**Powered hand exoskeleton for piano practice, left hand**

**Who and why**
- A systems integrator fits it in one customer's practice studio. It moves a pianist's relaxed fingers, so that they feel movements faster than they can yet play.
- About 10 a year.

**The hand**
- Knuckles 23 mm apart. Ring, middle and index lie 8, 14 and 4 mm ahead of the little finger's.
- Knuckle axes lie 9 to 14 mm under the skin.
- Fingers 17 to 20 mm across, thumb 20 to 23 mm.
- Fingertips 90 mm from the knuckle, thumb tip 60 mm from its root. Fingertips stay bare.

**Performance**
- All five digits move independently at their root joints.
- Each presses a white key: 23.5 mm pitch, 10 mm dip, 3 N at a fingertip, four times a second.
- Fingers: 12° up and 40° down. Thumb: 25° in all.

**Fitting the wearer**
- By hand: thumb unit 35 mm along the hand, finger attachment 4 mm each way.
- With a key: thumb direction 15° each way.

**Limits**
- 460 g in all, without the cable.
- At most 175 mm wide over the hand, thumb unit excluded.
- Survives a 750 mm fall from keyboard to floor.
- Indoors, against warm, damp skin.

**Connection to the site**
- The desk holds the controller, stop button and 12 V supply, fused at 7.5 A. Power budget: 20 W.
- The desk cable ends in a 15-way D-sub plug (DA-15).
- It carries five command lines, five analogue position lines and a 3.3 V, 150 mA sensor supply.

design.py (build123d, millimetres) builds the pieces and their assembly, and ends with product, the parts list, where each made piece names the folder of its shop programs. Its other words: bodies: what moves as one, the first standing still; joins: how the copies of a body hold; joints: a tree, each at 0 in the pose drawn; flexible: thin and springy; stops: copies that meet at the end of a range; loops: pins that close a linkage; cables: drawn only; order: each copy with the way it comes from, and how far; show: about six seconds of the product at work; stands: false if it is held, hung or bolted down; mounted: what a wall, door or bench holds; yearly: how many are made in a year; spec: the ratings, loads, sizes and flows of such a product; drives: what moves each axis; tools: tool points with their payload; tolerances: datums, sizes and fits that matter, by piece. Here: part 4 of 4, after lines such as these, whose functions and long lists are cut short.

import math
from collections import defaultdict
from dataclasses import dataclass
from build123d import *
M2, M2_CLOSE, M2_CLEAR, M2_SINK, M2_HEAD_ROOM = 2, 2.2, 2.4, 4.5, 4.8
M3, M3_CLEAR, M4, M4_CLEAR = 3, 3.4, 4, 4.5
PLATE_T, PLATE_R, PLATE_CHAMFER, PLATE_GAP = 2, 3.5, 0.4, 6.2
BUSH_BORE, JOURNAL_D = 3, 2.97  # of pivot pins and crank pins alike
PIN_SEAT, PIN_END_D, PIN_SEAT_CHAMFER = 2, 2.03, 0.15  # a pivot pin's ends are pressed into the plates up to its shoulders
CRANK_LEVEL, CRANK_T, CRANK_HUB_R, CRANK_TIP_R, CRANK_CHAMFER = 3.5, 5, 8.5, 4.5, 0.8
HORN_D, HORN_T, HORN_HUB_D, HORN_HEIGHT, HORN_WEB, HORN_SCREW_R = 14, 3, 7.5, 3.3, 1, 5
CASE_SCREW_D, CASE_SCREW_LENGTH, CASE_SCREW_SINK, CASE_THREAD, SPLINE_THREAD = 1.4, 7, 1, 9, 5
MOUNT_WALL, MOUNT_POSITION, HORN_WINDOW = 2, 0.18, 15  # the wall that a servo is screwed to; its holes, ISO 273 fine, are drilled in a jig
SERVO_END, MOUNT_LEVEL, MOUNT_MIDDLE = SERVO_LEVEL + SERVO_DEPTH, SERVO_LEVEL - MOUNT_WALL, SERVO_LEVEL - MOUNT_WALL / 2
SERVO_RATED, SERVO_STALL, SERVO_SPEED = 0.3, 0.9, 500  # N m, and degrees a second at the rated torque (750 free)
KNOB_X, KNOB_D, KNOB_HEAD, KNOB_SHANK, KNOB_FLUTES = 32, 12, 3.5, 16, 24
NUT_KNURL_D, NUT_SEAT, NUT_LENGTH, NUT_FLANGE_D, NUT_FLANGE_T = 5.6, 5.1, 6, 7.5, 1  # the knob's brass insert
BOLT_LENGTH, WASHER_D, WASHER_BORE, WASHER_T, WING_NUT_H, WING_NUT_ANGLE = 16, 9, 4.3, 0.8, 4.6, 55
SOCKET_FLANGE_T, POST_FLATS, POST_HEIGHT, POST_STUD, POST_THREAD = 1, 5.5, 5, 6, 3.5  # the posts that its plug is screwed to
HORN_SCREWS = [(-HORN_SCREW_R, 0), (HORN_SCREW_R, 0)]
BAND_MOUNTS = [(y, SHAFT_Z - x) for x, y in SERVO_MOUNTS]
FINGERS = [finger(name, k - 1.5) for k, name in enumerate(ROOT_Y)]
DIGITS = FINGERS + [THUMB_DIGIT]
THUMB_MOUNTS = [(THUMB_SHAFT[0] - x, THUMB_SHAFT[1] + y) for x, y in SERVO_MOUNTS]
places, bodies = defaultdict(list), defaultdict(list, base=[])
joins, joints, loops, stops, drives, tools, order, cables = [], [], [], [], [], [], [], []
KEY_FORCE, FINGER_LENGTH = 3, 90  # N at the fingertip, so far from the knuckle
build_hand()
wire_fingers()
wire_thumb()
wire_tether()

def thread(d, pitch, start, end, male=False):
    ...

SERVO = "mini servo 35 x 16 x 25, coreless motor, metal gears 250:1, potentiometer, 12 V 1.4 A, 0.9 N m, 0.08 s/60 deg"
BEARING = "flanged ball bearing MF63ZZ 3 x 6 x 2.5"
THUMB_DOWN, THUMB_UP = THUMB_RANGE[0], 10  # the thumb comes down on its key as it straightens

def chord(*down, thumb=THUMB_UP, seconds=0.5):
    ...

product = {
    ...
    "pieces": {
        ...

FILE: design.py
        "Servo case screw": {"bought": "case screw M1.4 x 7, slotted, nickel-plated", "material": "steel", "finish": "nickel", "grams": 0.12,
                             "threads": [thread(CASE_SCREW_D, 0.3, [0, 0, 0], [0, 0, -CASE_SCREW_LENGTH], male=True)]},
        "Servo output": {"bought": SERVO, "material": "steel", "finish": "steel", "grams": 1, "threads": [thread(M2, 0.4, [0, 0, 0], [0, 0, SPLINE_THREAD])]},
        "Servo horn": {"bought": "round servo horn 14, aluminium, 15-tooth spline", "material": "aluminium", "finish": "black paint", "grams": 1.1,
                       "threads": [thread(M2, 0.4, [*at, 0], [*at, HORN_T]) for at in HORN_SCREWS]},
        "Crank bearing outer ring": {"bought": BEARING, "material": "bearing steel", "finish": "steel", "grams": 0.22},
        "Crank bearing inner ring": {"bought": BEARING, "material": "bearing steel", "finish": "steel", "grams": 0.1},
        "Pivot bush": {"bought": "flanged plain bush 3 x 4 x 3, flange 6, plastic", "material": "pom", "finish": "dark grey plastic", "grams": 0.033},
        "Crank bush": {"bought": "flanged plain bush 3 x 4.5 x 5, flange 7.5, plastic", "material": "filled pa6 with solid lubricant",
                       "finish": "dark grey plastic", "grams": 0.09},
        "Strap dowel": {"bought": "ISO2338 2x20", "finish": "stainless steel"},
        "Stop dowel": {"bought": "ISO2338 2x6", "finish": "stainless steel"},
        "Loop dowel": {"bought": "ISO2338 2x14", "finish": "stainless steel"},
        "Rod clip": {"bought": "DIN6799 2.3"},
        "Sensor magnet": {"bought": "disc magnet 2 x 2, NdFeB N52, magnetised across its diameter", "material": "steel", "finish": "nickel", "grams": 0.05},
        "Board spacer": {"bought": "round spacer M2 x 3, bore 2.2, outside 4, nylon", "material": "pa6", "finish": "black plastic", "grams": 0.03},
        "M2 insert": {"bought": "INSERT M2x4"},
        "M3 insert": {"bought": "INSERT M3x4"},
        "M3 nut": {"bought": "ISO4032 M3"},
        "Knob insert": {"bought": f"flanged heat-set insert M3 x 6, brass, knurl {NUT_KNURL_D} for a hole of {NUT_SEAT}",
                        "material": "brass", "finish": "brass", "grams": 1,
                        "threads": [thread(M3, 0.5, [0, 0, NUT_FLANGE_T], [0, 0, -NUT_LENGTH])]},
        "Cuff knob": {"bought": "knurled thumb screw M3 x 16, low, head 12 x 3.5, black aluminium",
                      "material": "aluminium", "finish": "black paint", "grams": 1.4,
                      "threads": [thread(M3, 0.5, [0, 0, 0], [0, 0, -KNOB_SHANK], male=True)]},
        "Slide bolt": {"bought": "ISO4017 M4x16"},
        "Slide washer": {"bought": "ISO7089 M4"},
        "Wing nut": {"bought": "wing nut M4, German form, span 20, steel", "material": "mild steel", "finish": "zinc steel", "grams": 2.2,
                     "threads": [thread(M4, 0.7, [0, 0, 0], [0, 0, WING_NUT_H])]},
        "Tilt screw": {"bought": "ISO4762 M3x50"},
        "Horn screw, thread lock": {"bought": "ISO4762 M2x5"},
        "Button screw M3x6, thread lock": {"bought": "ISO7380 M3x6", "finish": "stainless steel"},
        **{f"Pan screw M2x{length}{lock}": {"bought": f"ISO7045 M2x{length}", "finish": "stainless steel"}
           for lock, lengths in (("", (6, 8, 10, 12)), (", thread lock", (6,))) for length in lengths},
        **{f"Flat screw M2x{length}{lock}": {"bought": f"ISO10642 M2x{length}"} for length in (6, 8) for lock in ("", ", thread lock")},
        "Jack post": {"bought": "male-female hexagon standoff M3 x 5 + 6, 5.5 across flats, brass", "material": "brass", "finish": "nickel", "grams": 1.23,
                      "threads": [thread(M3, 0.5, [0, 0, 0], [0, 0, -POST_STUD], male=True),
                                  thread(M3, 0.5, [0, 0, POST_HEIGHT], [0, 0, POST_HEIGHT - POST_THREAD])]},
        **{name: {"bought": "cable tie 2.5 x 100, nylon, 80 N", "material": "pa66", "finish": "black plastic", "grams": 0.3, "flexible": True}
           for name in ("Sleeve tie", "Lead tie", "Tube tie")},
        **{name: {"bought": f"JST connector, {kind}, tinned brass contacts", "material": "pa66", "finish": "white plastic", "grams": grams}
           for name, kind, grams in (
            ("Servo socket", "header B3B-PH-K, 3-way, 2 A", 0.17), ("Servo plug", "plug PHR-3, 3-way, 2 A", 0.16),
            ("Sensor socket", "header BM03B-SRSS-TB, 3-way, 1 A", 0.07), ("Sensor plug", "plug SHR-03V-S, 3-way, 1 A", 0.05),
            ("Signal socket", "header BM12B-SRSS-TB, 12-way, 1 A", 0.2), ("Signal plug", "plug SHR-12V-S, 12-way, 1 A", 0.17))},
        **{name: {"bought": f"Molex Nano-Fit connector, {kind}, 2-way, 8 A, tinned contacts", "material": "pa66", "finish": "black plastic", "grams": 0.35}
           for name, kind in (("Power socket", "right-angle header 105313"), ("Power plug", "plug 105307"))},
        "Tether socket": {"bought": "power inlet and signal socket 12 V 7.5 A, D-sub DA-15, turned contacts, solder cups",
                          "material": "steel", "finish": "blackened steel", "grams": 7},
    },
    "tolerances": {
        **{name: {"general": "ISO 2768-mK", "features": [{"at": [d / 2, 0, z], "size": "h7", "ra": 0.8} for d, z in fits]}
           for name, fits in (("Pivot pin", [(JOURNAL_D, 0), *[(PIN_END_D, way * (PLATE_GAP + PLATE_T) / 2) for way in (-1, 1)]]),
                              ("Crank pin", [(JOURNAL_D, -CRANK_LEVEL)]), ("Thumb crank pin", [(JOURNAL_D, -CRANK_LEVEL)]))},
        **{name: {"features": [{"at": at, "d": M2_CLOSE, "position": MOUNT_POSITION} for at in holes]}
           for name, holes in (("Right band", [[MOUNT_MIDDLE, *at] for at in BAND_MOUNTS]), ("Left band", [[-MOUNT_MIDDLE, *at] for at in BAND_MOUNTS]),
                               ("Thumb housing", [[*at, MOUNT_MIDDLE] for at in THUMB_MOUNTS]))},
    },
    "bodies": dict(bodies),
    "joins": joins,
    "joints": joints,
    "loops": loops,
    "stops": stops,
    "drives": drives,
    "tools": tools,
    "cables": cables,
    "order": order,
    "show": [chord(), chord("index", "ring"), chord("middle", "little"), chord("index", "ring"), chord("middle", "little"),
             chord(thumb=THUMB_DOWN), chord("index"), chord("middle"), chord("ring"), chord("little"),
             {"move": {d.name: d.turn(40 if d in FINGERS else THUMB_DOWN) for d in DIGITS}, "seconds": 0.7}, {"move": {d.name: 0 for d in DIGITS}, "seconds": 0.6}],
    "stands": False,
    "mounted": ["Base-1"],  # strapped on the wearer's hand, not bolted down
    "spec": {"grams": 460,
             "volts": 12, "watts": 20, "use": "held", "drop_mm": 750,  # from the keyboard to the floor
             "loads": [{"joint": d.name, "newton_metres": SERVO_STALL} for d in DIGITS],
             "work": [{"drive": d.name, "by": "motor", "out": f"{d.name} output pivot", "travel": d.limits[1] - d.limits[0],
                       "newtons": KEY_FORCE * FINGER_LENGTH, "rated": 1000 * SERVO_RATED} for d in DIGITS]},
}
